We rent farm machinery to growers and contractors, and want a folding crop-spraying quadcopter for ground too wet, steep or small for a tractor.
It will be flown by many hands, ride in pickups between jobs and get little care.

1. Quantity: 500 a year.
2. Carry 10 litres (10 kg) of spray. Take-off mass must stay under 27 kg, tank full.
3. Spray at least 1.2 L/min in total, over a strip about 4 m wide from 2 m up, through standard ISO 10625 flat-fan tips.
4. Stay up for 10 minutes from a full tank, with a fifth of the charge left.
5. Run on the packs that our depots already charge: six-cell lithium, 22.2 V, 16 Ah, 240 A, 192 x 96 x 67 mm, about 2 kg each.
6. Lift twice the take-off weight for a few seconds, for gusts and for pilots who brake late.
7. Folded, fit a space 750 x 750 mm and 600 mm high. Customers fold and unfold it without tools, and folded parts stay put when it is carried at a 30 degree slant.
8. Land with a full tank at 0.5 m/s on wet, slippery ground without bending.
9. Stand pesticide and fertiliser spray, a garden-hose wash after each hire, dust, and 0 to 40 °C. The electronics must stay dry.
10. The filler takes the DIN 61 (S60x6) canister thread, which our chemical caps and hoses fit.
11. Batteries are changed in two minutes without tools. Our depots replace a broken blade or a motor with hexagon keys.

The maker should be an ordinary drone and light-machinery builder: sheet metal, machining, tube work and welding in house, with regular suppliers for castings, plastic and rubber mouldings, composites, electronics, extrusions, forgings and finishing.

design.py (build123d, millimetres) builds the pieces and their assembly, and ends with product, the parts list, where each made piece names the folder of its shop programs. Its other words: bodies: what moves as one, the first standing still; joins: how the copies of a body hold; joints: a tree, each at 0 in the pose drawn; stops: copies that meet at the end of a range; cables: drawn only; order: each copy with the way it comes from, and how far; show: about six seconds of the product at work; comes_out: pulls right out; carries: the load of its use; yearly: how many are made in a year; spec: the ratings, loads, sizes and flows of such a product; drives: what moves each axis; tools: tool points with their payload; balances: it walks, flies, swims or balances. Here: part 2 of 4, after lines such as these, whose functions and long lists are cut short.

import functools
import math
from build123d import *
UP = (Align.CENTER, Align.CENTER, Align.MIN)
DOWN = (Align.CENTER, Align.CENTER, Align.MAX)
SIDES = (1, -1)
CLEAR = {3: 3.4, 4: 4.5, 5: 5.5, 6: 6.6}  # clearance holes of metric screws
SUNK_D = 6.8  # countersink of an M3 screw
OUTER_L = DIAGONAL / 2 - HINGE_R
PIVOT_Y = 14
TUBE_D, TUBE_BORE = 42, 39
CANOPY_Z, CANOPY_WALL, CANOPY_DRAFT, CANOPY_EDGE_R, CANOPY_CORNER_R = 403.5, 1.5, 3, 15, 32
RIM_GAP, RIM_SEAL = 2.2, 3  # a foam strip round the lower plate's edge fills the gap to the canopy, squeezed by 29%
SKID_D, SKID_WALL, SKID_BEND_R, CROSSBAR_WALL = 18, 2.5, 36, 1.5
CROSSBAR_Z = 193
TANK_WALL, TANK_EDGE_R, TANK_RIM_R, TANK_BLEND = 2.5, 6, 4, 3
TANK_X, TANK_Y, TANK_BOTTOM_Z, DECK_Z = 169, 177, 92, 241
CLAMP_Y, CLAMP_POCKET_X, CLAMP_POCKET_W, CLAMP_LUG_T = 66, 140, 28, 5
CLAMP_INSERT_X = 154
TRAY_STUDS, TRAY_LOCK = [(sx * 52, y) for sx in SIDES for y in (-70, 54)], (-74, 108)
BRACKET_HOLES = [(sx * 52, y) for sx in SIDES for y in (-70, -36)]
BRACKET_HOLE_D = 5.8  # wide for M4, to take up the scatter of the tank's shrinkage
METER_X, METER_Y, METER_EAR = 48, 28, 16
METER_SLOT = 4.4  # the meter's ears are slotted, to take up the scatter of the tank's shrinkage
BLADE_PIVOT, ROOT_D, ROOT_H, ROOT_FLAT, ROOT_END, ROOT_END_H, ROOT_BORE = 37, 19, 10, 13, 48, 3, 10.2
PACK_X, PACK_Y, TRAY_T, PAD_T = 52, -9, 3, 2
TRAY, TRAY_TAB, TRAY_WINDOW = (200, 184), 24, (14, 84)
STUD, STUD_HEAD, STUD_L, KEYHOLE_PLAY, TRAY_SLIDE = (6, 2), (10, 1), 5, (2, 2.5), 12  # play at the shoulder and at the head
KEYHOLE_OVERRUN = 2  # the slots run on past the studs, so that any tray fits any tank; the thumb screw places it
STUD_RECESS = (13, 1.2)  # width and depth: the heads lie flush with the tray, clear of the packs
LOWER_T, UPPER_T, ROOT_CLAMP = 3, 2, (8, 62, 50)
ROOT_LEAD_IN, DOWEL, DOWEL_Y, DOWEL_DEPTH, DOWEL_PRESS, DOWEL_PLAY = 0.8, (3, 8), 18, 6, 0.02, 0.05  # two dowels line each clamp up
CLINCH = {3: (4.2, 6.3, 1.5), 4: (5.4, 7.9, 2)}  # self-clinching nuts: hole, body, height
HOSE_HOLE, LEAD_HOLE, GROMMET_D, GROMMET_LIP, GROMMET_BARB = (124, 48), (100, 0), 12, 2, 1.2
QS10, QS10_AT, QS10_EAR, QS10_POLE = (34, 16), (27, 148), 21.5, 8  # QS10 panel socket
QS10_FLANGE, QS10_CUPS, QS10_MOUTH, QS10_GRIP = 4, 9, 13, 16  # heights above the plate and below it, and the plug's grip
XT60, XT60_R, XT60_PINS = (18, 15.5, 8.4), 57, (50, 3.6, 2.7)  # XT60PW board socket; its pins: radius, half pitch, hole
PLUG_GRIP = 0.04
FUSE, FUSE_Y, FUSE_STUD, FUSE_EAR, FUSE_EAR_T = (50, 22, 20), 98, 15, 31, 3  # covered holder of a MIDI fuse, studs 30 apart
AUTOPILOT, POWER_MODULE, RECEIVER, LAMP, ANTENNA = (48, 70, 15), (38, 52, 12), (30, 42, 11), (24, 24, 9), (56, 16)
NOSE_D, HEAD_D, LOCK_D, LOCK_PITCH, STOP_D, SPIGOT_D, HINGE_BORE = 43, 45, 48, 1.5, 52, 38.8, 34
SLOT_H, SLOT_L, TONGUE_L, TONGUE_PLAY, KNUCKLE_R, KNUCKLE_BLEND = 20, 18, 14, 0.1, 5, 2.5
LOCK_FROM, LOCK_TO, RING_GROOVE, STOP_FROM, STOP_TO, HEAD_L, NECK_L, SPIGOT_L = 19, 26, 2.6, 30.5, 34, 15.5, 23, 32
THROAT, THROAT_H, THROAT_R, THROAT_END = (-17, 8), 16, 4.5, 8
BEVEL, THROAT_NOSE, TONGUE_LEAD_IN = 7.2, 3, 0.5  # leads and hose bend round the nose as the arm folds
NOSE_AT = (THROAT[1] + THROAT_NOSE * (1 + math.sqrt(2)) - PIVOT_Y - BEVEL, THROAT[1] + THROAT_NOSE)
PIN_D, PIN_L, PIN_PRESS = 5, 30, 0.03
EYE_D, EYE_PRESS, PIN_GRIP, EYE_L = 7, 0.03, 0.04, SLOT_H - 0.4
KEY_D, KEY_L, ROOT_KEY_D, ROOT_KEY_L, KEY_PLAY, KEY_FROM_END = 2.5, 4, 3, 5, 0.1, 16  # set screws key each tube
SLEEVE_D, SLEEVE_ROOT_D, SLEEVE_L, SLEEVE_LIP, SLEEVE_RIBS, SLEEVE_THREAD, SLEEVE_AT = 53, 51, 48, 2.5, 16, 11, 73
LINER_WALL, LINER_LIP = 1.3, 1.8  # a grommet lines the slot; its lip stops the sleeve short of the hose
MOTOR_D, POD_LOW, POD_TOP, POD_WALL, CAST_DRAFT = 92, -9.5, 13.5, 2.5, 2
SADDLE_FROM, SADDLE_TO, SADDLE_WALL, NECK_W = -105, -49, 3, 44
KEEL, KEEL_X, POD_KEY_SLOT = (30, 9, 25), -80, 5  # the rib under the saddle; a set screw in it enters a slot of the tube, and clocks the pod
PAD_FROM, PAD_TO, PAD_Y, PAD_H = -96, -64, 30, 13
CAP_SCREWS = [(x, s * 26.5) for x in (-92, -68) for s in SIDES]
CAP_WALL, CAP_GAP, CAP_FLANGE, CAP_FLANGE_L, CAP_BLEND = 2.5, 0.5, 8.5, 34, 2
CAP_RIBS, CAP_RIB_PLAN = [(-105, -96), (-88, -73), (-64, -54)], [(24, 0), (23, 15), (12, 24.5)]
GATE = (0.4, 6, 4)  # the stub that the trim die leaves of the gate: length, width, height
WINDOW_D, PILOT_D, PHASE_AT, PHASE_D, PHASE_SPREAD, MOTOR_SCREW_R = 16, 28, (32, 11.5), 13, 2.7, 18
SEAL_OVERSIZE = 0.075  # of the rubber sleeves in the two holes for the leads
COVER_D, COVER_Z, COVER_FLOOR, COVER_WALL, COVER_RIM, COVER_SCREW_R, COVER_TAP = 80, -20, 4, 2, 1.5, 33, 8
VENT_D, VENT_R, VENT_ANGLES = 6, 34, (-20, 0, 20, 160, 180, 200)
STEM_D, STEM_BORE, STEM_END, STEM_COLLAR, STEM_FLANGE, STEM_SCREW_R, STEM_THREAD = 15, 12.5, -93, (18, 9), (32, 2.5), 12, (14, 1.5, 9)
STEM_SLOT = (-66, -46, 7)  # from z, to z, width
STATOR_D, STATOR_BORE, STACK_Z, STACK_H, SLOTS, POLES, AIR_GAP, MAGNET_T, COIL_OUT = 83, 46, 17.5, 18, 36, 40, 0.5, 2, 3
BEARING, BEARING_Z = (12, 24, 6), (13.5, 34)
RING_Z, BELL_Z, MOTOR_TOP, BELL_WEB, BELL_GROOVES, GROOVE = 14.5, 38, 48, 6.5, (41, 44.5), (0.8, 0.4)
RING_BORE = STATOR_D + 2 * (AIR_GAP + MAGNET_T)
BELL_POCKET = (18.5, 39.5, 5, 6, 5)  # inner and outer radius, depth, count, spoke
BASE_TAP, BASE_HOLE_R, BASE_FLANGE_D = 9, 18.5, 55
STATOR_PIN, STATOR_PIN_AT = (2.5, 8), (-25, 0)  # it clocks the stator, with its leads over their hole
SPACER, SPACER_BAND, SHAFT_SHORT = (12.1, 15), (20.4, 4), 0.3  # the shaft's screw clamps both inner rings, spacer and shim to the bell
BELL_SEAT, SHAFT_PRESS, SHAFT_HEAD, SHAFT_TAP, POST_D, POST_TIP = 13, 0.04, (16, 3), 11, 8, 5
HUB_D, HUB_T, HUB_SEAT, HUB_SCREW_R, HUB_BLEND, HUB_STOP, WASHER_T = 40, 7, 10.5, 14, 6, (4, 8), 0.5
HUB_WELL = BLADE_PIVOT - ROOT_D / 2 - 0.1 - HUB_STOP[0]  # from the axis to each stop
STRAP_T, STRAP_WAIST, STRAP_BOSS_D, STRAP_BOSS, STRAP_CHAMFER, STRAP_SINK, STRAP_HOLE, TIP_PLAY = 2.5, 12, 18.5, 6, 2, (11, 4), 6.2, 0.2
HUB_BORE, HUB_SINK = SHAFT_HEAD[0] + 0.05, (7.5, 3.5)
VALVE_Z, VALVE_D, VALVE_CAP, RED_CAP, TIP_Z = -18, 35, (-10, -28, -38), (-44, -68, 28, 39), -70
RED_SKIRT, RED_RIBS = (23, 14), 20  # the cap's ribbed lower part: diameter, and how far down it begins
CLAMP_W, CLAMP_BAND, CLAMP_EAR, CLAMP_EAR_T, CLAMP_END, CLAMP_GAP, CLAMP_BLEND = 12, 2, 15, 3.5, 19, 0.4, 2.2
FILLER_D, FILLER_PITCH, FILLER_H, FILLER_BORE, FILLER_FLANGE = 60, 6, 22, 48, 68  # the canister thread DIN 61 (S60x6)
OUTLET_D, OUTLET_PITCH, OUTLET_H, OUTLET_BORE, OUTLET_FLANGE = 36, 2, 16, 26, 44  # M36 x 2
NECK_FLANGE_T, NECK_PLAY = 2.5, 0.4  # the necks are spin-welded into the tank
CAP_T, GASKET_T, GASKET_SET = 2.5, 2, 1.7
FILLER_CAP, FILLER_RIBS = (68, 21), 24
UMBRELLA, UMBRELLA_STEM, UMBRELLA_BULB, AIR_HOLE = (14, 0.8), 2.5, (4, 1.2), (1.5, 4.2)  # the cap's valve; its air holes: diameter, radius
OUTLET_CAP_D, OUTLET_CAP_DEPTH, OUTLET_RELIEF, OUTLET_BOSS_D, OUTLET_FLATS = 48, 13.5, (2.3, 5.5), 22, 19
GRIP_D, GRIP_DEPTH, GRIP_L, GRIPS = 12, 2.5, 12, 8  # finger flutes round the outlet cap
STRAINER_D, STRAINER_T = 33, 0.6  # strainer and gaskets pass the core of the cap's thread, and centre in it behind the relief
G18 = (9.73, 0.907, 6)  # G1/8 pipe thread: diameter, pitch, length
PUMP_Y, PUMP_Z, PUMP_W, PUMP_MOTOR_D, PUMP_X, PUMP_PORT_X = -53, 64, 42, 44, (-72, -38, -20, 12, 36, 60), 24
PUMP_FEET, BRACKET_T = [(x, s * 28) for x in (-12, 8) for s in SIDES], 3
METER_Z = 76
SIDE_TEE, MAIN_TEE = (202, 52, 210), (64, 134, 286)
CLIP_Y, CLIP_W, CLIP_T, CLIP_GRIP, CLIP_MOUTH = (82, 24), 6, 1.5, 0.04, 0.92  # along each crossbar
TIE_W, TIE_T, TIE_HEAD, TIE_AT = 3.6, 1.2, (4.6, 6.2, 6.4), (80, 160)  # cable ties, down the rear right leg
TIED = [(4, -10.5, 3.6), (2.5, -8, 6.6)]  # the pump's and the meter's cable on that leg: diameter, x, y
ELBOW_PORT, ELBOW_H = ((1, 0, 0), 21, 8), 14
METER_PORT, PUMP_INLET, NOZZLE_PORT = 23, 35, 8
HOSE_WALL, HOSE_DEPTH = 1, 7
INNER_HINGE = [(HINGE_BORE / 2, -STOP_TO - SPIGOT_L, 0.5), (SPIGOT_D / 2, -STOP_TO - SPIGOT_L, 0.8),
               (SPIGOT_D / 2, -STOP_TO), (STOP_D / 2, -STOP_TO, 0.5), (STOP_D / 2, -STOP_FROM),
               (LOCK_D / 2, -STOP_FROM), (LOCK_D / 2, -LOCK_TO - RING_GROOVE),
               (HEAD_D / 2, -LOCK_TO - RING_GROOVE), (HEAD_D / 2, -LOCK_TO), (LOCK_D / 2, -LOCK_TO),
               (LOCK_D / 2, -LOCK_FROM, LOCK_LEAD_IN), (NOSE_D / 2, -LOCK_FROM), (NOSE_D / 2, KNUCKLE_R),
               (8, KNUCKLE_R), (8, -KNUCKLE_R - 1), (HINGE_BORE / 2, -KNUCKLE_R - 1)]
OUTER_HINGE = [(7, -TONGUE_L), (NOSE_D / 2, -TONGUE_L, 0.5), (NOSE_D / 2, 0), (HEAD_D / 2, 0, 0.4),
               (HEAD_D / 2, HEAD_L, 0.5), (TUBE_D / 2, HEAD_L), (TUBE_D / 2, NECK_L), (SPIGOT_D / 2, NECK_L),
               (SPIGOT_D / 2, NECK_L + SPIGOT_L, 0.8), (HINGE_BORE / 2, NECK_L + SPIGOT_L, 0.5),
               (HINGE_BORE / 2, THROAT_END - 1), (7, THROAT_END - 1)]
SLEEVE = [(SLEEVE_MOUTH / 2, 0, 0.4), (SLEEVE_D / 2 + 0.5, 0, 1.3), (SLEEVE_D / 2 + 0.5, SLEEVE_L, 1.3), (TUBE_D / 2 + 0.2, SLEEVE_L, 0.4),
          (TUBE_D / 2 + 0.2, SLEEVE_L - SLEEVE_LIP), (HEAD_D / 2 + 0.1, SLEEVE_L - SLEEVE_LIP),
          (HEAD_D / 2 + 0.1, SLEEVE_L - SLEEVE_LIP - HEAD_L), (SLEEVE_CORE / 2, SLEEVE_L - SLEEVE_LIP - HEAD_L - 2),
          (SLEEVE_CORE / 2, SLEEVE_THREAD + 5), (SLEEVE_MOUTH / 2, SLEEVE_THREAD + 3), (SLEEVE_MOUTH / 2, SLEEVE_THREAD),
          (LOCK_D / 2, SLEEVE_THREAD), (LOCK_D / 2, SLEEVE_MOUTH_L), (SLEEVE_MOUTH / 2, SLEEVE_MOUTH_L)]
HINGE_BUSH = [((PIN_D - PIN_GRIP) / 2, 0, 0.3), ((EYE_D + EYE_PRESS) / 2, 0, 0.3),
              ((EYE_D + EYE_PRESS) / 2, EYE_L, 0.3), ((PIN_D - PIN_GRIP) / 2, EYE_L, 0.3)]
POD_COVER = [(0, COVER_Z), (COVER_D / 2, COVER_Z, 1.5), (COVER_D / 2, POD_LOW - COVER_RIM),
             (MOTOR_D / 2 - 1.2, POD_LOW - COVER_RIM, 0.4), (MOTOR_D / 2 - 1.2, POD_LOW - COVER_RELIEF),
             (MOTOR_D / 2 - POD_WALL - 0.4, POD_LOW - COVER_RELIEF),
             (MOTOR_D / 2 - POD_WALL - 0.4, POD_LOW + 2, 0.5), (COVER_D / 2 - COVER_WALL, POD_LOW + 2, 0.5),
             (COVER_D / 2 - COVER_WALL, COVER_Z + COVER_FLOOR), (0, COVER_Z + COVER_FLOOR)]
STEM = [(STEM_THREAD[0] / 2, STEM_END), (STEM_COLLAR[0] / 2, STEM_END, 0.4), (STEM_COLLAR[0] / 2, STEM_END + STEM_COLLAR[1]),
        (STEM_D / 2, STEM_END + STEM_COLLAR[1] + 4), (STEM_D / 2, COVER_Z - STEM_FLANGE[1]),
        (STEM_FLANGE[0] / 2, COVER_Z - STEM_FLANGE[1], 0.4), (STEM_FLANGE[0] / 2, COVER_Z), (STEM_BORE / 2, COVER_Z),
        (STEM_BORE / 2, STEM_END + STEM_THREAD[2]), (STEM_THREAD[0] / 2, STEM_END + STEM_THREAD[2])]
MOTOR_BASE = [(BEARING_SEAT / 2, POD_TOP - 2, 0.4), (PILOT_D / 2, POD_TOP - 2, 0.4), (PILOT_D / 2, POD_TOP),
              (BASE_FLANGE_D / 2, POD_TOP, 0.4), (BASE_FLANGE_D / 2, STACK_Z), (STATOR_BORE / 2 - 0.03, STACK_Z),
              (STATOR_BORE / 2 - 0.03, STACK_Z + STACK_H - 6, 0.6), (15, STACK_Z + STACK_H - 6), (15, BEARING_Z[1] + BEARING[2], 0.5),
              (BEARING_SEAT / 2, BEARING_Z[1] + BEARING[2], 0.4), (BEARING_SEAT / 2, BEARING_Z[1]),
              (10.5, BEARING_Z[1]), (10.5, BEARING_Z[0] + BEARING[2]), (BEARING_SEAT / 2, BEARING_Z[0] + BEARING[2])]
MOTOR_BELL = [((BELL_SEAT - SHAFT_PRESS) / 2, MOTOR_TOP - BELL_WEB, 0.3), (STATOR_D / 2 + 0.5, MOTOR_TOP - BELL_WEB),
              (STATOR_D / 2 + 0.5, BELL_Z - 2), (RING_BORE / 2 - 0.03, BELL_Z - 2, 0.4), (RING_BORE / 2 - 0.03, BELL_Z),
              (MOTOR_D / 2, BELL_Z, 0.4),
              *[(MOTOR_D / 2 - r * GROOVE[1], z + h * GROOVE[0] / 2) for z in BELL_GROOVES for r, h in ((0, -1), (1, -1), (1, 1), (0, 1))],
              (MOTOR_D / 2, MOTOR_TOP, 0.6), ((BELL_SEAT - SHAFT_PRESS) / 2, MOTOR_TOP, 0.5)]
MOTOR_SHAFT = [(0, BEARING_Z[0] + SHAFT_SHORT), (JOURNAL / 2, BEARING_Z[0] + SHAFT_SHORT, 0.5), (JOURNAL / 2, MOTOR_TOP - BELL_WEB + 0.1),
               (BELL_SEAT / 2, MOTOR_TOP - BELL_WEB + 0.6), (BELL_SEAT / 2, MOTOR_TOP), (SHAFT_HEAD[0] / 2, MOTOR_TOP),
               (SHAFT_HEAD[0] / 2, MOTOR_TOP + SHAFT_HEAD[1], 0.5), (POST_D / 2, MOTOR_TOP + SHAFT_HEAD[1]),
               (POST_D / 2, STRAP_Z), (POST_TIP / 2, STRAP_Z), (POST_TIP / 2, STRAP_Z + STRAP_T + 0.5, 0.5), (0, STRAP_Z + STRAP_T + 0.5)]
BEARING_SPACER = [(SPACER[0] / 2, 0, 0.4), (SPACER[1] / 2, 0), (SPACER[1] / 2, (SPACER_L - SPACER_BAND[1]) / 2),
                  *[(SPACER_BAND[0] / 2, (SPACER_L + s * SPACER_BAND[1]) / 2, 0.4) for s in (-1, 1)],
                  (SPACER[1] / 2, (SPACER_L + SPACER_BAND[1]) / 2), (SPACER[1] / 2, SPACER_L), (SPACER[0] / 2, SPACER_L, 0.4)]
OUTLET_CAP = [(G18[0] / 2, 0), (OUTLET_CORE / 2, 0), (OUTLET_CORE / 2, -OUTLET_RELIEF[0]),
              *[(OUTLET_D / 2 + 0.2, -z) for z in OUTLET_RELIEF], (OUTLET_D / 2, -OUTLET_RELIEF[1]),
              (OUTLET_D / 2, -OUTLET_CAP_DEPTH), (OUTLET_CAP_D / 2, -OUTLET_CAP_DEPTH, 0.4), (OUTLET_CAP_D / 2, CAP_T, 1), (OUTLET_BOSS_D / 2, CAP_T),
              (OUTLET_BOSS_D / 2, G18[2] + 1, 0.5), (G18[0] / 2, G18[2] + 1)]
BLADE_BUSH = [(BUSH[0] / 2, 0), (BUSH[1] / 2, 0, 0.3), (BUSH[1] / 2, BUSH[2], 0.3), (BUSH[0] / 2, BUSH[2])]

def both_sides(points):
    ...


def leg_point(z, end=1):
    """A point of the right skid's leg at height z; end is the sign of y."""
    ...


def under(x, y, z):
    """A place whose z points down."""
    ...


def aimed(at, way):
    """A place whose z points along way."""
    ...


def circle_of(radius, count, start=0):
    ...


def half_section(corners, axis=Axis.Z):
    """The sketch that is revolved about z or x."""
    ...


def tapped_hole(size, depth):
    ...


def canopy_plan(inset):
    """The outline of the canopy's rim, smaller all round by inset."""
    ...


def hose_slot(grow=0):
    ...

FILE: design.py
def fork_plan():
    """What the fork keeps, seen along the pin: all behind the face, and the knuckle."""
    with BuildSketch() as plan:
        with Locations((0, PIVOT_Y)):
            Rectangle(100, 50, align=(Align.MAX, Align.MAX))
            Rectangle(100, 20, align=(Align.MAX, Align.MIN))
            Circle(KNUCKLE_R)
        fillet(plan.vertices().sort_by_distance((0, PIVOT_Y - KNUCKLE_R, 0))[0], KNUCKLE_BLEND)
    return plan.sketch


def make_inner_hinge():
    with BuildPart() as hinge:
        revolve(half_section(INNER_HINGE, Axis.X), Axis.X)
        extrude(fork_plan(), amount=STOP_D, both=True, mode=Mode.INTERSECT)
        with Locations((-SLOT_L, 0, 0)):
            Box(2 * SLOT_L, STOP_D, SLOT_H, align=(Align.MIN, Align.CENTER, Align.CENTER), mode=Mode.SUBTRACT)
        with Locations((0, PIVOT_Y, 0)):
            Cylinder((PIN_D - PIN_PRESS) / 2, STOP_D, mode=Mode.SUBTRACT)
        with Locations((-STOP_TO - KEY_FROM_END, 0, 0)):
            Cylinder(KEY_D / 2, STOP_D, mode=Mode.SUBTRACT)
    return hinge.part


def cheek_waste():
    """What goes above and below the tongue; the bevel is the stop of the folded arm."""
    return [(-20, -30), (0, -30), (0, PIVOT_Y - BEVEL), (HEAD_L, PIVOT_Y - BEVEL + HEAD_L), (HEAD_L, 30), (-20, 30)]


def tongue_waste():
    """The corner that the tongue loses round its knuckle."""
    return [(-20, PIVOT_Y + BEVEL - 20), (8, PIVOT_Y + BEVEL + 8), (-20, PIVOT_Y + BEVEL + 8)]


def make_outer_hinge():
    with BuildPart() as hinge:
        revolve(half_section(OUTER_HINGE, Axis.X), Axis.X)
        for s in SIDES:
            with BuildSketch(Plane.XY.offset(s * (SLOT_H / 2 - TONGUE_PLAY))):
                Polygon(*cheek_waste(), align=None)
            extrude(amount=HEAD_D, dir=(0, 0, s), mode=Mode.SUBTRACT)
        with BuildSketch():
            Polygon(*tongue_waste(), align=None)
            with Locations((NOSE_AT[0], THROAT[1] - THROAT_NOSE)):  # the wall between corner and throat ends in a round nose
                Circle(THROAT_NOSE)
                with Locations((0, -THROAT_NOSE)):
                    Rectangle(TONGUE_L, (3 + math.sqrt(0.5)) * THROAT_NOSE, align=(Align.MAX, Align.MIN))
            with Locations(NOSE_AT):
                Circle(THROAT_NOSE, mode=Mode.SUBTRACT)
        extrude(amount=HEAD_D, both=True, mode=Mode.SUBTRACT)
        with BuildSketch(Plane.XZ):  # the tongue's lead-in
            with Locations(*[(-TONGUE_L, s * (SLOT_H / 2 - TONGUE_PLAY)) for s in SIDES]):
                RegularPolygon(TONGUE_LEAD_IN, 4)
        extrude(amount=HEAD_D, both=True, mode=Mode.SUBTRACT)
        with BuildSketch(Plane.YZ.offset(THROAT_END)):  # leads and hose pass through the tongue
            with Locations((sum(THROAT) / 2, 0)):
                RectangleRounded(THROAT[1] - THROAT[0], THROAT_H, THROAT_R)
        extrude(amount=-THROAT_END - TONGUE_L, mode=Mode.SUBTRACT)
        with Locations((0, PIVOT_Y, 0)):
            Cylinder(EYE_D / 2, SLOT_H - 2 * TONGUE_PLAY, mode=Mode.SUBTRACT)
        with Locations((NECK_L + KEY_FROM_END, 0, 0)):
            Cylinder(KEY_D / 2, HEAD_D, mode=Mode.SUBTRACT)
    return hinge.part


def make_hinge_bush():
    with BuildPart() as bush:
        revolve(half_section(HINGE_BUSH), Axis.Z)
    return bush.part


def sleeve_ribs():
    """The outline of the extruded section."""
    steps = [(SLEEVE_ROOT_D, -0.5), (SLEEVE_ROOT_D, -0.3), (SLEEVE_D, -0.2), (SLEEVE_D, 0), (SLEEVE_D, 0.2), (SLEEVE_ROOT_D, 0.3)]
    return [circle_of(d / 2, 1, 360 * (k + share) / SLEEVE_RIBS)[0] for k in range(SLEEVE_RIBS) for d, share in steps]


def make_lock_sleeve():
    with BuildPart() as sleeve:
        revolve(half_section(SLEEVE), Axis.Z)
        with BuildSketch():
            Polygon(*sleeve_ribs(), align=None)
        extrude(amount=SLEEVE_L, mode=Mode.INTERSECT)
    return sleeve.part


@functools.cache
def mount_room():
    """The room of the speed controller."""
    deck = POD_TOP - POD_WALL
    with BuildPart() as room:
        with BuildSketch(Plane.XY.offset(POD_LOW)):
            Circle(MOTOR_D / 2 - POD_WALL)
        extrude(amount=deck - POD_LOW, taper=CAST_DRAFT)
        fillet(room.edges().sort_by(Axis.Z)[-1], 1.5)
    return room.part


@functools.cache
def tube_seat():
    """The trough of the saddle, with draft on its end wall."""
    with BuildPart() as seat:
        with Locations((SADDLE_TO + 1, 0, 0)):
            Cylinder(TUBE_D / 2, SADDLE_TO - SADDLE_FROM + 11, rotation=(0, 90, 0), align=DOWN)
        split(bisect_by=Plane((SADDLE_TO + 0.4, 0, 0), z_dir=(1, 0, -math.tan(math.radians(CAST_DRAFT)))), keep=Keep.BOTTOM)
        split(bisect_by=Plane.XY, keep=Keep.BOTTOM)
    return seat.part


@functools.cache
def mount_casting():
    floor = COVER_Z + COVER_FLOOR
    with BuildPart() as mount:
        for height in (POD_TOP, POD_LOW):  # parted at the tube's axis
            with BuildSketch():
                Circle(MOTOR_D / 2)
            extrude(amount=height, taper=CAST_DRAFT)
            with BuildSketch():
                with Locations((SADDLE_TO + 0.4, 0)):
                    Rectangle(20, NECK_W, align=(Align.MIN, Align.CENTER))
            extrude(amount=height, taper=CAST_DRAFT)
        with BuildPart():
            with BuildSketch():
                with Locations((SADDLE_FROM, 0)):
                    Rectangle(SADDLE_TO + 3.6 - SADDLE_FROM, TUBE_D + 2 * SADDLE_WALL - 0.2, align=(Align.MIN, Align.CENTER))
            extrude(amount=-TUBE_D, taper=CAST_DRAFT)
            Cylinder(TUBE_D / 2 + SADDLE_WALL, 300, rotation=(0, 90, 0), mode=Mode.INTERSECT)
        with BuildSketch():
            with Locations(((PAD_FROM + PAD_TO) / 2, 0)):
                RectangleRounded(PAD_TO - PAD_FROM, 2 * PAD_Y, 2)
        extrude(amount=-PAD_H, taper=CAST_DRAFT)
        with BuildSketch(Plane.XY.offset(-PAD_H)):  # the pads are cored between their screws
            with Locations(*[((PAD_FROM + PAD_TO) / 2, s * (PAD_Y - 5)) for s in SIDES]):
                RectangleRounded(15, 4.4, 2)
        extrude(amount=PAD_H - 5, taper=3, mode=Mode.SUBTRACT)
        with BuildSketch(Plane.XY.offset(-TUBE_D / 2)):
            with Locations((KEEL_X, 0)):
                SlotOverall(*KEEL[:2])
        extrude(amount=TUBE_D / 2 - KEEL[2], taper=CAST_DRAFT)
        with Locations((MOTOR_D / 2 + GATE[0], 0, 0)):
            Box(2, *GATE[1:], align=(Align.MAX, Align.CENTER, Align.CENTER))
        add(tube_seat(), mode=Mode.SUBTRACT)
        add(mount_room(), mode=Mode.SUBTRACT)
        with Locations(*[(x, y, floor) for x, y in circle_of(COVER_SCREW_R, 4, 45)]):
            Cone(3.2, 4, POD_TOP - 1 - floor, align=UP)
        with Locations((0, 0, POD_TOP - POD_WALL)):
            Cone(PILOT_D / 2 + 0.3, PILOT_D / 2 + 0.1, POD_WALL, align=UP, mode=Mode.SUBTRACT)
    return mount.part


def make_motor_mount():
    with BuildPart() as mount:
        add(mount_casting())
        with Locations(*[(x, y, POD_TOP - POD_WALL) for x, y in circle_of(MOTOR_SCREW_R, 4, 45)]):
            Cylinder(CLEAR[4] / 2, POD_WALL, align=UP, mode=Mode.SUBTRACT)
        with Locations((*PHASE_AT, POD_TOP - POD_WALL)):
            Cylinder(PHASE_D / 2, POD_WALL, align=UP, mode=Mode.SUBTRACT)
        with Locations(*[(x, y, POD_TOP - POD_WALL) for x, y in circle_of(BASE_HOLE_R, 4)]):
            Cylinder(VENT_D / 2, POD_WALL, align=UP, mode=Mode.SUBTRACT)
        with Locations((KEEL_X, 0, 0)):
            Cylinder(ROOT_KEY_D / 2, KEEL[2], align=DOWN, mode=Mode.SUBTRACT)
        with Locations((SADDLE_TO + 4, 0, 0)):
            Cylinder(WINDOW_D / 2, 16, rotation=(0, 90, 0), mode=Mode.SUBTRACT)
        with Locations(*CAP_SCREWS):
            Cylinder(1.5, PAD_H, align=DOWN, mode=Mode.SUBTRACT)
        with Locations(*[under(x, y, COVER_Z + COVER_FLOOR) for x, y in circle_of(COVER_SCREW_R, 4, 45)]):
            add(tapped_hole(3, COVER_TAP), mode=Mode.SUBTRACT)
    return mount.part


@functools.cache
def cap_casting():
    with BuildPart() as cap:
        bands = [(SADDLE_FROM + 1, SADDLE_TO - 0.5, None), *[(a, b, CAP_RIB_PLAN) for a, b in CAP_RIBS]]
        for start, end, rib in bands:
            with BuildPart():
                with BuildSketch(Plane.XY.offset(CAP_GAP)):
                    with Locations(((start + end) / 2, 0)):
                        Rectangle(end - start, 2 * PAD_Y if rib else TUBE_D + 2 * CAP_WALL - 0.2)
                extrude(amount=25, taper=CAST_DRAFT)
                with BuildSketch(Plane.YZ):
                    Polygon(*both_sides(rib), align=None) if rib else Circle(TUBE_D / 2 + CAP_WALL)
                extrude(amount=2 * SADDLE_FROM, mode=Mode.INTERSECT)
        with BuildSketch(Plane.XY.offset(CAP_GAP)):
            with Locations(((PAD_FROM + PAD_TO) / 2, 0)):
                RectangleRounded(CAP_FLANGE_L, 2 * PAD_Y, 2)
        extrude(amount=CAP_FLANGE - CAP_GAP, taper=CAST_DRAFT)
        fillet(cap.edges(Select.NEW).filter_by_position(Axis.Z, 2 * CAP_GAP, TUBE_D), CAP_BLEND)
        Cylinder(TUBE_D / 2, 300, rotation=(0, 90, 0), mode=Mode.SUBTRACT)
    return cap.part


def make_mount_cap():
    with BuildPart() as cap:
        add(cap_casting())
        with Locations(*CAP_SCREWS):
            Cylinder(CLEAR[3] / 2, CAP_FLANGE, align=UP, mode=Mode.SUBTRACT)
    return cap.part


def cover_vents():
    return [circle_of(VENT_R, 1, angle)[0] for angle in VENT_ANGLES]


def make_pod_cover():
    with BuildPart() as cover:
        revolve(half_section(POD_COVER), Axis.Z)
        with Locations(*[under(x, y, COVER_Z) for x, y in circle_of(COVER_SCREW_R, 4, 45)]):
            CounterSinkHole(CLEAR[3] / 2, SUNK_D / 2, COVER_FLOOR + 0.1, 90)
        with Locations(*[(x, y, COVER_Z) for x, y in circle_of(STEM_SCREW_R, 3)]):
            Cylinder(1.5, COVER_FLOOR, align=UP, mode=Mode.SUBTRACT)
        with Locations(*[(x, y, COVER_Z) for x, y in cover_vents()]):
            Cylinder(VENT_D / 2, COVER_FLOOR, align=UP, mode=Mode.SUBTRACT)
    return cover.part


def make_nozzle_stem():
    with BuildPart() as stem:
        revolve(half_section(STEM), Axis.Z)
        with Locations(*[(x, y, COVER_Z) for x, y in circle_of(STEM_SCREW_R, 3)]):
            Cylinder(CLEAR[3] / 2, STEM_FLANGE[1], align=DOWN, mode=Mode.SUBTRACT)
        with BuildSketch(Plane.YZ):  # the hose enters here
            with Locations((0, (STEM_SLOT[0] + STEM_SLOT[1]) / 2)):
                SlotOverall(STEM_SLOT[1] - STEM_SLOT[0], STEM_SLOT[2], rotation=90)
        extrude(amount=-STEM_D, mode=Mode.SUBTRACT)
    return stem.part

def make_motor_base():
    with BuildPart() as base:
        revolve(half_section(MOTOR_BASE), Axis.Z)
        with Locations(*[under(x, y, POD_TOP) for x, y in circle_of(MOTOR_SCREW_R, 4, 45)]):
            add(tapped_hole(4, BASE_TAP), mode=Mode.SUBTRACT)
        with Locations(*[(x, y, POD_TOP) for x, y in circle_of(BASE_HOLE_R, 4)]):  # air ways
            Cylinder(VENT_D / 2, STACK_Z + STACK_H - POD_TOP, align=UP, mode=Mode.SUBTRACT)
        with Locations((*STATOR_PIN_AT, POD_TOP)):
            Cylinder((STATOR_PIN[0] - DOWEL_PRESS) / 2, STACK_Z - POD_TOP, align=UP, mode=Mode.SUBTRACT)
    return base.part


def make_bearing_spacer():
    """Its band keeps it near the axis until the shaft comes through."""
    with BuildPart() as spacer:
        revolve(half_section(BEARING_SPACER), Axis.Z)
    return spacer.part


def bell_pockets():
    inner, outer, _, count, spoke = BELL_POCKET
    with BuildSketch() as pockets:
        Circle(outer)
        Circle(inner, mode=Mode.SUBTRACT)
        with PolarLocations(outer, count):
            Rectangle(2 * outer, spoke, mode=Mode.SUBTRACT)
        fillet(pockets.vertices(), 4.5)
    return pockets.sketch


def make_motor_bell():
    with BuildPart() as bell:
        revolve(half_section(MOTOR_BELL), Axis.Z)
        extrude(Pos(0, 0, MOTOR_TOP - BELL_WEB) * bell_pockets(), amount=BELL_POCKET[2], dir=(0, 0, 1), mode=Mode.SUBTRACT)
        with Locations(*[(x, y, MOTOR_TOP) for x, y in circle_of(HUB_SCREW_R, 4, 45)]):
            Cylinder(2, BELL_WEB, align=DOWN, mode=Mode.SUBTRACT)
    return bell.part


def make_motor_shaft():
    with BuildPart() as shaft:
        revolve(half_section(MOTOR_SHAFT), Axis.Z)
        with Locations(under(0, 0, BEARING_Z[0] + SHAFT_SHORT)):
            add(tapped_hole(5, SHAFT_TAP), mode=Mode.SUBTRACT)
    return shaft.part


def hub_plan():
    with BuildSketch() as plan:
        Circle(HUB_D / 2)
        SlotCenterToCenter(2 * BLADE_PIVOT, ROOT_D, rotation=90)
        fillet([v for v in plan.vertices() if abs(abs(v.X) - ROOT_D / 2) < 0.01 and abs(v.Y) < HUB_D / 2], HUB_BLEND)
    return plan.sketch


def hub_stops():
    """Two walls against which the stowed blades lie."""
    with BuildSketch() as stops:
        with Locations(*[(0, s * (HUB_WELL + HUB_STOP[0] / 2)) for s in SIDES]):
            Rectangle(ROOT_D, HUB_STOP[0])
    return stops.sketch


def make_propeller_hub():
    with BuildPart() as hub:
        extrude(hub_plan(), amount=HUB_SEAT)
        extrude(hub_stops(), amount=HUB_SEAT + HUB_STOP[1])
        with Locations((0, 0, HUB_T)):
            Box(2 * HUB_D, 2 * HUB_WELL, HUB_SEAT, align=UP, mode=Mode.SUBTRACT)
        Cylinder(HUB_BORE / 2, HUB_T, align=UP, mode=Mode.SUBTRACT)
        with Locations(*[(x, y, HUB_T) for x, y in circle_of(HUB_SCREW_R, 4, 45)]):
            CounterBoreHole(CLEAR[4] / 2, HUB_SINK[0] / 2, HUB_SINK[1], HUB_T)
        with Locations(*[(0, s * BLADE_PIVOT) for s in SIDES]):
            Cylinder(3, HUB_SEAT, align=UP, mode=Mode.SUBTRACT)
    return hub.part


def strap_plan():
    with BuildSketch() as plan:
        with Locations(*[(0, s * BLADE_PIVOT) for s in SIDES]):
            Circle(ROOT_D / 2)
        Rectangle(STRAP_WAIST, 2 * BLADE_PIVOT)
        fillet([v for v in plan.vertices() if abs(abs(v.X) - STRAP_WAIST / 2) < 0.01], 20)
    return plan.sketch


def make_hub_plate():
    with BuildPart() as plate:
        extrude(strap_plan(), amount=STRAP_T)
        with Locations(*[(0, s * BLADE_PIVOT) for s in SIDES]):
            Cylinder(STRAP_BOSS_D / 2, STRAP_BOSS, align=UP)
        chamfer(plate.edges().group_by(Axis.Z)[-1], STRAP_CHAMFER)
        with Locations(*[(0, s * BLADE_PIVOT, STRAP_BOSS) for s in SIDES]):
            CounterBoreHole(STRAP_HOLE / 2, STRAP_SINK[0] / 2, STRAP_SINK[1], STRAP_BOSS)
        Cylinder((POST_TIP + TIP_PLAY) / 2, STRAP_T, align=UP, mode=Mode.SUBTRACT)
    return plate.part


def make_blade_bush():
    with BuildPart() as bush:
        revolve(half_section(BLADE_BUSH), Axis.Z)
    return bush.part


def hanger_arm():
    return leg_point(CROSSBAR_Z).X - CLAMP_INSERT_X


def clamp_half(reach, thick):
    """Half a clamp round the crossbar, with its ears; the tank lies toward -x."""
    ring = SKID_D / 2 + CLAMP_BAND
    with BuildSketch() as half:
        Circle(ring)
        with Locations((-reach, 0)):
            Rectangle(reach + CLAMP_END, thick, align=(Align.MIN, Align.MIN))
        Circle(SKID_D / 2, mode=Mode.SUBTRACT)
        split(bisect_by=Plane.XZ.offset(-CLAMP_GAP), keep=Keep.BOTTOM)
        fillet([v for v in half.vertices() if abs(v.Y - thick) < 0.01 and abs(v.X) < ring], CLAMP_BLEND)
    return half.sketch


def hanger_side():
    return clamp_half(hanger_arm() + CLAMP_W / 2, CLAMP_LUG_T)


def hanger_cap_side():
    return clamp_half(CLAMP_END, CLAMP_EAR_T)


def make_tank_hanger():
    with BuildPart() as hanger:
        extrude(Plane.XZ * hanger_side(), amount=CLAMP_W / 2, both=True)
        with Locations((-hanger_arm(), 0, 0)):
            Cylinder(CLEAR[4] / 2, CLAMP_LUG_T, align=UP, mode=Mode.SUBTRACT)
        with Locations(*[(s * CLAMP_EAR, 0, 0) for s in SIDES]):
            Cylinder(1.5, CLAMP_LUG_T, align=UP, mode=Mode.SUBTRACT)
    return hanger.part


def make_hanger_cap():
    with BuildPart() as cap:
        extrude(Plane.XZ * hanger_cap_side(), amount=CLAMP_W / 2, both=True)
        with Locations(*[(s * CLAMP_EAR, 0, 0) for s in SIDES]):
            Cylinder(CLEAR[3] / 2, CLAMP_EAR_T, align=UP, mode=Mode.SUBTRACT)
    return cap.part


def make_outlet_cap():
    """z = 0 is the seat of the strainer, which lies between two gaskets."""
    with BuildPart() as cap:
        revolve(half_section(OUTLET_CAP), Axis.Z)
        with Locations(*[(x, y, CAP_T) for x, y in circle_of(OUTLET_CAP_D / 2 + GRIP_D / 2 - GRIP_DEPTH, GRIPS)]):
            Cylinder(GRIP_D / 2, GRIP_L, align=DOWN, mode=Mode.SUBTRACT)
        with Locations(*[(0, s * OUTLET_FLATS, CAP_T) for s in SIDES]):  # for a spanner
            Box(OUTLET_BOSS_D, OUTLET_FLATS, G18[2], align=UP, mode=Mode.SUBTRACT)
    return cap.part


def flat_ring(bore, outside, thick):
    with BuildPart() as ring:
        with BuildSketch():
            Circle(outside / 2)
            Circle(bore / 2, mode=Mode.SUBTRACT)
        extrude(amount=thick)
    return ring.part


def make_filler_gasket():
    return flat_ring(FILLER_BORE - 2, FILLER_D - 0.6, GASKET_T)


def make_outlet_gasket():
    return flat_ring(OUTLET_BORE - 2, STRAINER_D, GASKET_T)


def stud_recesses():
    with BuildSketch(Plane.XY.offset(TRAY_T)) as recesses:
        with Locations(*[(x, y + (TRAY_SLIDE - KEYHOLE_OVERRUN) / 2) for x, y in TRAY_STUDS]):
            SlotCenterToCenter(TRAY_SLIDE + KEYHOLE_OVERRUN, STUD_RECESS[0], rotation=90)
    return recesses.sketch


def make_battery_tray():
    """It slides toward +y to lock."""
    rear, middle = PACK_Y + TRAY[1] / 2, (TRAY_STUDS[0][1] + TRAY_STUDS[1][1]) / 2 + TRAY_SLIDE / 2
    with BuildPart() as tray:
        with BuildSketch() as plan:
            with Locations((0, PACK_Y)):
                Rectangle(*TRAY)
            with Locations((TRAY_LOCK[0], rear)):
                Rectangle(TRAY_TAB, TRAY_LOCK[1] + TRAY_TAB / 2 - rear, align=(Align.CENTER, Align.MIN))
            fillet(plan.vertices(), 6)
            with Locations(*[(x, middle) for x in (-PACK_X, 0, PACK_X)]):
                SlotOverall(*TRAY_WINDOW[::-1], rotation=90, mode=Mode.SUBTRACT)
            with Locations(*TRAY_STUDS):
                with Locations((0, (TRAY_SLIDE - KEYHOLE_OVERRUN) / 2)):
                    SlotCenterToCenter(TRAY_SLIDE + KEYHOLE_OVERRUN, STUD[0] + KEYHOLE_PLAY[0], rotation=90, mode=Mode.SUBTRACT)
                with Locations((0, TRAY_SLIDE)):
                    Circle((STUD_HEAD[0] + KEYHOLE_PLAY[1]) / 2, mode=Mode.SUBTRACT)
            with Locations(TRAY_LOCK):
                Circle(CLEAR[4] / 2, mode=Mode.SUBTRACT)
        extrude(amount=TRAY_T)
        extrude(stud_recesses(), amount=-STUD_RECESS[1], mode=Mode.SUBTRACT)
    return tray.part


def pump_feet():
    return [(x, PUMP_Y + y) for x, y in PUMP_FEET]


def make_pump_bracket():
    (x0, y0), (x1, y1) = min(BRACKET_HOLES), max(BRACKET_HOLES)
    with BuildPart() as bracket:
        with BuildSketch() as plan:
            with Locations((0, PUMP_Y)):
                Rectangle(x1 - x0 + 14, y1 - y0 + 14)
            with Locations(((PUMP_FEET[0][0] + PUMP_FEET[-1][0]) / 2, PUMP_Y)):
                Rectangle(PUMP_FEET[-1][0] - PUMP_FEET[0][0] + 14, 2 * PUMP_FEET[0][1] + 15)
            fillet(plan.vertices(), 4)
            with Locations(*BRACKET_HOLES):
                Circle(BRACKET_HOLE_D / 2, mode=Mode.SUBTRACT)
            with Locations(*pump_feet()):
                Circle(CLINCH[4][0] / 2, mode=Mode.SUBTRACT)
        extrude(amount=BRACKET_T)
    return bracket.part


# Bought units
def make_stator_stack():
    outer = STATOR_D / 2
    with BuildPart() as stack:
        with BuildSketch(Plane.XY.offset(STACK_Z)):
            Circle(outer)
            Circle(STATOR_BORE / 2, mode=Mode.SUBTRACT)
            with Locations(STATOR_PIN_AT):  # its keyway
                Circle((STATOR_PIN[0] + KEY_PLAY) / 2, mode=Mode.SUBTRACT)
                Rectangle(2 * STATOR_PIN[0], STATOR_PIN[0] + KEY_PLAY, align=(Align.MIN, Align.CENTER), mode=Mode.SUBTRACT)
            with PolarLocations(0, SLOTS):
                Polygon((29, -1), (outer - 1.5, -1.9), (outer - 1.5, -0.7), (outer + 1, -0.7), (outer + 1, 0.7),
                        (outer - 1.5, 0.7), (outer - 1.5, 1.9), (29, 1), align=None, mode=Mode.SUBTRACT)
        extrude(amount=STACK_H)
    return stack.part


def make_stator_windings():
    outer = STATOR_D / 2 - 1.7
    with BuildPart() as coils:
        with BuildSketch(Plane.XY.offset(STACK_Z)):
            with PolarLocations(0, SLOTS):
                Polygon((29.2, -0.95), (outer - 0.2, -1.8), (outer - 0.2, 1.8), (29.2, 0.95), align=None)
        extrude(amount=STACK_H)
        for z, way in ((STACK_Z, -1), (STACK_Z + STACK_H, 1)):  # potted end turns
            with BuildSketch(Plane.XY.offset(z)):
                Circle(outer)
                Circle(28, mode=Mode.SUBTRACT)
            extrude(amount=way * COIL_OUT)
    return coils.part


def make_magnet_ring():
    with BuildPart() as ring:
        with BuildSketch(Plane.XY.offset(RING_Z)):
            Circle(MOTOR_D / 2)
            Circle(RING_BORE / 2, mode=Mode.SUBTRACT)
        extrude(amount=BELL_Z - RING_Z)
        with BuildSketch(Plane.XY.offset(STACK_Z)):
            with PolarLocations(STATOR_D / 2 + AIR_GAP, POLES):
                Rectangle(MAGNET_T + 0.2, 5, align=(Align.MIN, Align.CENTER))
        extrude(amount=STACK_H)
    return ring.part


def cased_unit(size, ports=0):
    """An electronic unit in its case, with a socket in as many ends."""
    with BuildPart() as unit:
        with BuildSketch():
            RectangleRounded(size[0], size[1], min(size[:2]) / 5)
        extrude(amount=size[2])
        chamfer(unit.faces().sort_by(Axis.Z)[-1].edges(), 1)
        for s in SIDES[:ports]:
            with Locations((0, s * size[1] / 2, size[2] / 2)):
                Box(size[0] * 0.55, 2, size[2] / 2, mode=Mode.SUBTRACT)
    return unit.part


def make_antenna():
    with BuildPart() as antenna:
        Cylinder(ANTENNA[0] / 2, ANTENNA[1], align=UP)
        fillet(antenna.edges().sort_by(Axis.Z)[-1], 7)
    return antenna.part


def make_battery_socket():
    with BuildPart() as socket:
        with BuildSketch():
            RectangleRounded(2 * QS10_EAR + 8, QS10[1] + 4, 4)
        extrude(amount=QS10_FLANGE)
        with BuildSketch(Plane.XY.offset(-QS10_MOUTH)):
            RectangleRounded(*QS10, 2.5)
        extrude(amount=QS10_MOUTH + QS10_CUPS)
        with BuildSketch(Plane.XY.offset(-QS10_MOUTH)):
            RectangleRounded(QS10[0] - 2, QS10[1] - 2, 1.5)
        extrude(amount=QS10_MOUTH, mode=Mode.SUBTRACT)
        with Locations(*[(s * QS10_EAR, 0) for s in SIDES]):
            Cylinder(1.5, QS10_FLANGE, align=UP, mode=Mode.SUBTRACT)
    return socket.part


def make_battery_plug():
    with BuildPart() as plug:
        with BuildSketch(Plane.XY.offset(-QS10_MOUTH)):
            RectangleRounded(QS10[0] - 2 + PLUG_GRIP, QS10[1] - 2 + PLUG_GRIP, 1.5)
        extrude(amount=QS10_MOUTH)
        with BuildSketch(Plane.XY.offset(-QS10_MOUTH)):
            RectangleRounded(*QS10, 2.5)
        extrude(amount=-QS10_GRIP)
    return plug.part


def make_fuse_holder():
    with BuildPart() as holder:
        with BuildSketch():
            RectangleRounded(*FUSE[:2], 4)
        extrude(amount=FUSE[2])
        chamfer(holder.faces().sort_by(Axis.Z)[-1].edges(), 1.5)
        with BuildSketch():
            SlotCenterToCenter(2 * FUSE_EAR, 11)
            with Locations(*[(s * FUSE_EAR, 0) for s in SIDES]):
                Circle(CLEAR[4] / 2, mode=Mode.SUBTRACT)
        extrude(amount=FUSE_EAR_T)
    return holder.part


def make_motor_socket():
    with BuildPart() as socket:
        Box(*XT60, align=UP)
        with Locations((XT60[0] / 2, 0, XT60[2] / 2)):
            Box(16, XT60[1] - 2, XT60[2] - 2, mode=Mode.SUBTRACT)
    return socket.part


def make_motor_plug():
    with BuildPart() as plug:
        with Locations((XT60[0] / 2, 0, XT60[2] / 2)):
            Box(8, XT60[1] - 2 + PLUG_GRIP, XT60[2] - 2 + PLUG_GRIP, align=(Align.MAX, Align.CENTER, Align.CENTER))
            Box(8, XT60[1], XT60[2] - 0.4, align=(Align.MIN, Align.CENTER, Align.CENTER))
    return plug.part


def grommet(bores):
    """It sits in the lower plate, whose top is z = 0, and closes round what passes: diameter, x, y."""
    r, lip = GROMMET_D / 2, GROMMET_LIP
    with BuildPart() as part:
        revolve(half_section([(0, -LOWER_T - lip), (r - 0.5, -LOWER_T - lip), (r + GROMMET_BARB, -LOWER_T - 0.4), (r + GROMMET_BARB, -LOWER_T),
                              (r, -LOWER_T), (r, 0), (r + lip, 0), (r + lip, lip, 0.8), (0, lip)]), Axis.Z)
        for d, *at in bores:
            with Locations(tuple(at)):
                Cylinder(d / 2, 2 * GROMMET_D, mode=Mode.SUBTRACT)
    return part.part


def make_slot_grommet():
    """It follows the outer tube's wall; x counts from the hinge's face."""
    with BuildPart() as liner:
        extrude(hose_slot(LINER_LIP), amount=-TUBE_D)
        Cylinder(TUBE_D / 2 + LINER_LIP, 2 * OUTER_L, rotation=(0, 90, 0), mode=Mode.INTERSECT)
        Cylinder(TUBE_BORE / 2 - LINER_WALL, 2 * OUTER_L, rotation=(0, 90, 0), mode=Mode.SUBTRACT)
        with BuildPart(mode=Mode.SUBTRACT):
            Cylinder(TUBE_D / 2, 2 * OUTER_L, rotation=(0, 90, 0))
            Cylinder(TUBE_BORE / 2, 2 * OUTER_L, rotation=(0, 90, 0), mode=Mode.SUBTRACT)
            extrude(hose_slot(), amount=-TUBE_D, mode=Mode.SUBTRACT)
        extrude(hose_slot(-LINER_WALL), amount=-TUBE_D, mode=Mode.SUBTRACT)
    return liner.part


def make_rim_seal():
    with BuildPart() as seal:
        with BuildSketch():
            add(canopy_plan(CANOPY_WALL + RIM_GAP - RIM_SEAL))
            add(canopy_plan(CANOPY_WALL + RIM_GAP), mode=Mode.SUBTRACT)
        extrude(amount=LOWER_T)
    return seal.part


def make_nozzle_body():
    """Liquid comes down from the hose socket into the ring chamber, lifts the diaphragm off its seat, and leaves through the seat to the tip."""
    cap_top = RED_CAP[0]
    with BuildPart() as body:
        revolve(half_section([(0, NOZZLE_PORT - HOSE_DEPTH), (3, NOZZLE_PORT - HOSE_DEPTH), (3, NOZZLE_PORT), (7, NOZZLE_PORT, 0.8), (7, 0),
                              (9, 0), (9, -4), (5.5, -4), (5.5, cap_top + 3), (8.5, cap_top + 3), (8.5, cap_top - 14), (0, cap_top - 14)]), Axis.Z)
        with Locations((2.25, 0, -2)):
            Box(23.5, 8, 4)
        with Locations((0, 0, -4)):  # ribs
            Box(17, 3, -cap_top - 7, align=DOWN)
            Box(3, 17, -cap_top - 7, align=DOWN)
        with Locations((0, 0, cap_top - 5)):  # bayonet lugs
            Box(22, 6, 3)
        with Locations(Location((0, 0, VALVE_Z), (0, -90, 0))):
            Cylinder(9, 18, align=(Align.CENTER, Align.CENTER, Align.CENTER))
            with Locations((0, 0, 7)):
                Cylinder(14.5, 11, align=UP)
            with Locations((0, 0, 12)):
                Cylinder(10, 6, align=UP, mode=Mode.SUBTRACT)
                Cylinder(3.5, 6, align=UP)
            Cylinder(2, 18, align=UP, mode=Mode.SUBTRACT)
            with Locations((6, 0, 0)):
                Cylinder(1.5, 13, align=UP, mode=Mode.SUBTRACT)
        with Locations((0, 0, VALVE_Z + 4.5)):
            Cylinder(1.4, 40, align=UP, mode=Mode.SUBTRACT)
        with Locations((0, 0, VALVE_Z + 2)):
            Cylinder(2.2, 60, align=DOWN, mode=Mode.SUBTRACT)
    return body.part


def make_nozzle_diaphragm():
    with BuildPart() as diaphragm:
        revolve(half_section([(0, 18), (14.4, 18), (14.4, 19), (4, 19), (4, 22), (0, 22)]), Axis.Z)
    return diaphragm.part


def make_valve_cap():
    near, far, knob = (-x for x in VALVE_CAP)
    with BuildPart() as cap:
        revolve(half_section([(14.5, near), (VALVE_D / 2 - 0.8, near, 0.5), (VALVE_D / 2 - 0.8, far, 2), (8, far), (8, knob, 1.5),
                              (0, knob), (0, knob - 2), (4.5, knob - 2), (4.5, 23), (10, 23), (10, 19), (14.5, 19)]), Axis.Z)
        with Locations((0, 0, near + 1)):
            with PolarLocations(VALVE_D / 2 - 1, 8):
                Box(2, 2, far - near - 4, align=UP)
    return cap.part


def make_nozzle_cap():
    (top, bottom, d, wings), skirt, step = RED_CAP, RED_SKIRT[0] / 2, RED_CAP[0] - RED_SKIRT[1]
    with BuildPart() as cap:
        revolve(half_section([(8.6, top), (d / 2, top, 1), (d / 2, step, 1), (skirt, step), (skirt, bottom + 1.5, 1), (6.2, bottom),
                              (6.2, top - 18), (8.6, top - 18)]), Axis.Z)
        with BuildSketch(Plane.XY.offset(step)):
            with PolarLocations(skirt, RED_RIBS):
                Rectangle(1.2, 1.4)
        extrude(amount=bottom + 3 - step)
        with BuildSketch(Plane.YZ):
            for s in SIDES:
                Polygon(*[(s * y, z) for y, z in ((11, top - 1), (d / 2, top - 1), (wings / 2, top - 7),
                                                  (wings / 2, bottom + 2), (11, bottom + 2))][::-s], align=None)
        extrude(amount=1.5, both=True)
        with Locations((0, 0, top - 5)):  # the lugs' way, a quarter turn from the two entries
            Cylinder(11.5, 3, mode=Mode.SUBTRACT)
            Box(6.4, 22.4, 6, align=UP, mode=Mode.SUBTRACT)
    return cap.part


def make_nozzle_tip():
    seat = RED_CAP[0] - 18
    with BuildPart() as tip:
        revolve(half_section([(3, seat + 2), (7.5, seat + 2), (7.5, seat), (6.1, seat), (6.1, TIP_Z + 2),
                              (3, TIP_Z), (0.35, TIP_Z), (0.35, TIP_Z + 2.5), (3, TIP_Z + 5)]), Axis.Z)
        with BuildSketch(Plane.YZ):  # the vee that spreads the fan
            Polygon((-1, TIP_Z), (1, TIP_Z), (0, TIP_Z + 2), align=None)
        extrude(amount=7, both=True, mode=Mode.SUBTRACT)
    return tip.part


def push_in(ports):
    """The body of a push-in fitting."""
    with BuildPart() as body:
        Box(9.4, 9.4, 9.4)
        chamfer(body.edges(), 0.4)
        for way, length, hose in ports:
            with Locations(aimed((0, 0, 0), way)):
                Cylinder(4.2, length, align=UP)
            with Locations(aimed(Vector(way) * length, way)):
                Cylinder(hose / 2 + 2.5, min(10, length - 2), align=DOWN)
        Box(4.4, 4.4, 4.4, mode=Mode.SUBTRACT)
        for way, length, hose in ports:
            with Locations(aimed(Vector(way) * length, way)):
                Cylinder(2, length, align=DOWN, mode=Mode.SUBTRACT)
                Cylinder(hose / 2, HOSE_DEPTH, align=DOWN, mode=Mode.SUBTRACT)
                Cylinder(hose / 2 + 1, 3, align=DOWN, mode=Mode.SUBTRACT)
            with Locations(aimed(Vector(way) * (length - 2), way)):  # the bead of the collet catches here
                Cylinder(hose / 2 + 1.6, 1, align=DOWN, mode=Mode.SUBTRACT)
    return body.part


def push_in_collar(hose):
    with BuildPart() as collar:
        revolve(half_section([(hose / 2, -3), (hose / 2 + 1.6, -3), (hose / 2 + 1.6, -2), (hose / 2 + 1, -2),
                              (hose / 2 + 1, 0.5), (hose / 2 + 3, 0.5), (hose / 2 + 3, 3, 0.6), (hose / 2, 3)]), Axis.Z)
    return collar.part


def hose(corners, d, radius):
    with BuildPart() as tube:
        with BuildLine() as path:
            FilletPolyline(*corners, radius=radius)
        with BuildSketch(Plane(corners[0], z_dir=Vector(corners[1]) - Vector(corners[0]))):
            Circle(d / 2)
            Circle(d / 2 - HOSE_WALL, mode=Mode.SUBTRACT)
        sweep(path=path.wire())
    return tube.part


def make_elbow():
    """z = 0 seats on the port, and the G1/8 thread points down."""
    with BuildPart() as elbow:
        with Locations((0, 0, ELBOW_H)):
            add(push_in([ELBOW_PORT]))
        with BuildSketch():
            RegularPolygon(7, 6, major_radius=False)
        extrude(amount=4.5)
        Cylinder(5.5, ELBOW_H + 3, align=UP)
        Cylinder(G18[0] / 2, G18[2], align=DOWN)
        with Locations((0, 0, ELBOW_H)):
            Cylinder(2.2, 30, align=DOWN, mode=Mode.SUBTRACT)
            Cylinder(2, 14, rotation=(0, 90, 0), align=UP, mode=Mode.SUBTRACT)
    return elbow.part


def make_pump_motor():
    end, flange, case = PUMP_X[:3]
    r = PUMP_MOTOR_D / 2
    with BuildPart() as motor:
        revolve(half_section([(0, end), (r, end, 1.5), (r, flange), (r - 2, flange), (r - 2, flange + 5), (r + 1, flange + 5), (r + 1, case),
                              (2.55, case), (2.55, case - 5), (14, case - 5), (14, end + 6), (2.55, end + 6), (2.55, end + 2), (0, end + 2)], Axis.X),
                Axis.X)
        with BuildSketch(Plane.YZ.offset(flange + 6)):
            with GridLocations(PUMP_W - 5, PUMP_W - 5, 2, 2):
                Circle(4)
        extrude(amount=case - flange - 6)
        with BuildSketch(Plane.YZ.offset(case)):
            with GridLocations(PUMP_W - 7, PUMP_W - 7, 2, 2):
                Circle(1.5)
        extrude(amount=7)
    return motor.part


def make_pump_rotor():
    end, _, case, plate = PUMP_X[:4]
    with BuildPart() as rotor:
        revolve(half_section([(0, end + 2.1), (2.5, end + 2.1), (2.5, end + 9), (13.5, end + 9), (13.5, case - 9),
                              (2.5, case - 9), (2.5, case + 8), (0, case + 8)], Axis.X), Axis.X)
        with Locations(Location((case + 8, 0, 1), (0, 90, 0))):  # the eccentric with its ball bearing
            Cylinder(9.5, 7, align=UP)
    return rotor.part


def make_pump_head():
    _, _, case, plate, lid, switch = PUMP_X
    with BuildPart() as head:
        with BuildSketch(Plane.YZ.offset(case)):
            RectangleRounded(PUMP_W, PUMP_W, 4)
        extrude(amount=lid - case)
        with Locations(Location((lid, 0, 0), (0, 90, 0))):  # pressure switch and lid screws
            Cylinder(9, 12, align=UP)
            with Locations((0, 0, 12)):
                Cylinder(12, switch - lid - 12, align=UP)
            with GridLocations(PUMP_W - 9, PUMP_W - 9, 2, 2):
                Cylinder(3, 2.5, align=UP)
        with BuildSketch(Plane.XY.offset(PUMP_W / 2)):
            with Locations(((PUMP_FEET[0][0] + PUMP_FEET[-1][0]) / 2, 0)):
                RectangleRounded(PUMP_FEET[-1][0] - PUMP_FEET[0][0] + 11, 2 * PUMP_FEET[0][1] + 11, 4)
            with Locations(*PUMP_FEET):
                Circle(CLEAR[4] / 2, mode=Mode.SUBTRACT)
        extrude(amount=TANK_BOTTOM_Z - BRACKET_T - PUMP_Z - PUMP_W / 2)
        with Locations(Location((case, 0, 0), (0, 90, 0))):  # crank room
            Cylinder(14, plate - case - 2, align=UP, mode=Mode.SUBTRACT)
        with Locations(Location((plate, 0, 0), (0, 90, 0))):  # pumping chamber behind the diaphragm
            Cylinder(14, 5, align=UP, mode=Mode.SUBTRACT)
        with Locations(aimed((PUMP_PORT_X, PUMP_INLET, 0), (0, 1, 0))):  # push-in inlet
            Cylinder(6.5, PUMP_INLET - PUMP_W / 2, align=DOWN)
            Cylinder(4, HOSE_DEPTH, align=DOWN, mode=Mode.SUBTRACT)
            Cylinder(2.2, PUMP_INLET - 6, align=DOWN, mode=Mode.SUBTRACT)
        with BuildSketch(Plane.YZ.offset(case)):  # the motor's four screws
            with GridLocations(PUMP_W - 7, PUMP_W - 7, 2, 2):
                Circle(1.5)
        extrude(amount=8, mode=Mode.SUBTRACT)
        with Locations(aimed((PUMP_PORT_X, -PUMP_W / 2, 0), (0, -1, 0))):
            Cylinder(G18[0] / 2, G18[2] + 1, align=DOWN, mode=Mode.SUBTRACT)
            Cylinder(2.2, 15, align=DOWN, mode=Mode.SUBTRACT)
        with Locations(*[Location((plate + 4, s * 8, 0), (0, 90, 0)) for s in SIDES]):  # valve seats
            Cylinder(2.5, PUMP_PORT_X - plate - 1, align=UP, mode=Mode.SUBTRACT)
    return head.part


def make_flow_meter():
    drop = TANK_BOTTOM_Z - METER_Z
    with BuildPart() as meter:
        with BuildSketch(Plane.XY.offset(drop)):
            SlotCenterToCenter(2 * METER_EAR, 9)
            with Locations(*[(s * METER_EAR, 0) for s in SIDES]):
                SlotOverall(METER_SLOT, CLEAR[3], mode=Mode.SUBTRACT)
        extrude(amount=-2)
        with Locations((0, 0, -7)):
            Cylinder(12, drop + 7, align=UP)
        Cylinder(6, 2 * METER_PORT, rotation=(90, 0, 0))
        Cylinder(9, 8, mode=Mode.SUBTRACT)
        Cylinder(2.2, 2 * METER_PORT, rotation=(90, 0, 0), mode=Mode.SUBTRACT)
        with Locations(*[aimed((0, s * METER_PORT, 0), (0, s, 0)) for s in SIDES]):
            Cylinder(4, HOSE_DEPTH, align=DOWN, mode=Mode.SUBTRACT)
    return meter.part


def spin_neck(d, height, bore, flange, hole):
    """A threaded neck that stands on the tank's wall at z = 0, with its pilot in the hole."""
    pilot = (hole - NECK_PLAY) / 2
    with BuildPart() as neck:
        revolve(half_section([(bore / 2, -TANK_WALL), (pilot, -TANK_WALL, 0.5), (pilot, 0), (flange / 2, 0), (flange / 2, NECK_FLANGE_T, 0.8),
                              (d / 2, NECK_FLANGE_T), (d / 2, height, 0.6), (bore / 2, height)]), Axis.Z)
    return neck.part


def make_filler_cap():
    """z = 0 is the seat of the gasket."""
    r, rim = FILLER_CAP[0] / 2, CAP_T - FILLER_CAP[1]
    with BuildPart() as cap:
        revolve(half_section([(0, 0), (FILLER_D / 2, 0), (FILLER_D / 2, rim, 0.5), (r - 1, rim), (r - 1, CAP_T, 1.2), (0, CAP_T)]), Axis.Z)
        with BuildSketch(Plane.XY.offset(rim)):
            with PolarLocations(r - 1, FILLER_RIBS):
                Circle(1)
        extrude(amount=-rim)
        Cylinder(UMBRELLA_STEM / 2, CAP_T, align=UP, mode=Mode.SUBTRACT)
        with Locations((0, 0, CAP_T)):
            Cylinder(UMBRELLA_BULB[0] / 2 + 0.5, UMBRELLA_BULB[1], align=DOWN, mode=Mode.SUBTRACT)
        with PolarLocations(AIR_HOLE[1], 3):
            Cylinder(AIR_HOLE[0] / 2, CAP_T, align=UP, mode=Mode.SUBTRACT)
    return cap.part


def make_vent_valve():
    """Its skirt lies over the cap's air holes from inside: air follows the liquid in, and liquid presses it shut."""
    (skirt, thick), stem, (bulb, high) = UMBRELLA, UMBRELLA_STEM / 2, UMBRELLA_BULB
    with BuildPart() as valve:
        revolve(half_section([(0, -2 * thick), (stem, -2 * thick), (skirt / 2, -thick / 2), (skirt / 2, 0), (stem, 0),
                              (stem, CAP_T - high), (bulb / 2, CAP_T - high), (stem, CAP_T), (0, CAP_T)]), Axis.Z)
    return valve.part

def lead_sleeve(hole, length, bores):
    """It lines a hole of the motor mount, and closes round the leads: diameter, x, y. z = 0 is the underside of its flange."""
    r, free = hole / 2, hole / 2 * (1 + SEAL_OVERSIZE)
    with BuildPart() as sleeve:
        revolve(half_section([(0, -length), (free, -length, 0.8), (free, 0), (r + 1, 0), (r + 1, 1.2, 0.4), (0, 1.2)]), Axis.Z)
        for d, *at in bores:
            with Locations(tuple(at)):
                Cylinder(d / 2, 3 * length, mode=Mode.SUBTRACT)
    return sleeve.part


def bar_to_tee():
    return Vector(SIDE_TEE[0] - leg_point(CROSSBAR_Z).X, 0, SIDE_TEE[2] - CROSSBAR_Z)


def make_hose_clip():
    """One pair of jaws grips the crossbar at the origin, the other an 8 mm hose; both open toward +z."""
    span = bar_to_tee().length
    jaws = ((0, SKID_D - CLIP_GRIP), (span, 8 - CLIP_GRIP))
    with BuildPart() as clip:
        with BuildSketch(Plane.XZ):
            with Locations((0, -CLIP_T / 2)):
                Rectangle(span, CLIP_T, align=(Align.MIN, Align.CENTER))
            for x, d in jaws:
                with Locations((x, 0)):
                    Circle(d / 2 + CLIP_T)
                    Circle(d / 2, mode=Mode.SUBTRACT)
                    Rectangle(CLIP_MOUTH * d, d, align=(Align.CENTER, Align.MIN), mode=Mode.SUBTRACT)
        extrude(amount=CLIP_W / 2, both=True)
    return clip.part


def make_cable_tie():
    """Drawn tight round the leg, whose axis is z, and the two cables on it."""
    (big, *a), (small, *b) = TIED
    with BuildPart() as tie:
        with BuildSketch():
            rounds = [(Vector(), SKID_D / 2), (Vector(b), small / 2), (Vector(a), big / 2)]
            with BuildLine():
                normals = [(q - p).normalized().rotate(Axis.Z, -math.degrees(math.acos((r - s) / (q - p).length)))
                           for (p, r), (q, s) in zip(rounds, rounds[1:] + rounds[:1])]
                for (p, r), (q, s), before, after in zip(rounds, rounds[1:] + rounds[:1], normals[-1:] + normals, normals):
                    TangentArc(p + before * r, p + after * r, tangent=before.rotate(Axis.Z, 90))
                    Line(p + after * r, q + after * s)
            bundle = make_face()
            offset(amount=TIE_T)
            add(bundle, mode=Mode.SUBTRACT)
        extrude(amount=TIE_W / 2, both=True)
        with Locations((0, -SKID_D / 2 - TIE_T / 2, 0)):
            Box(TIE_HEAD[2], TIE_HEAD[0], TIE_HEAD[1], align=(Align.CENTER, Align.MAX, Align.CENTER))
    return tie.part


def make_strainer():
    with BuildPart() as strainer:
        r = OUTLET_BORE / 2 - 1.2
        revolve(half_section([(r - 0.4, 0), (STRAINER_D / 2, 0), (STRAINER_D / 2, STRAINER_T),
                              (r, STRAINER_T), (r - 2, 16), (0, 16), (0, 15.6), (r - 2.4, 15.6)]), Axis.Z)
        with Locations(*[(0, 0, z) for z in (6, 11)]):  # the mesh
            with PolarLocations(r - 1, 8):
                Box(5, 4, 3, mode=Mode.SUBTRACT)
    return strainer.part
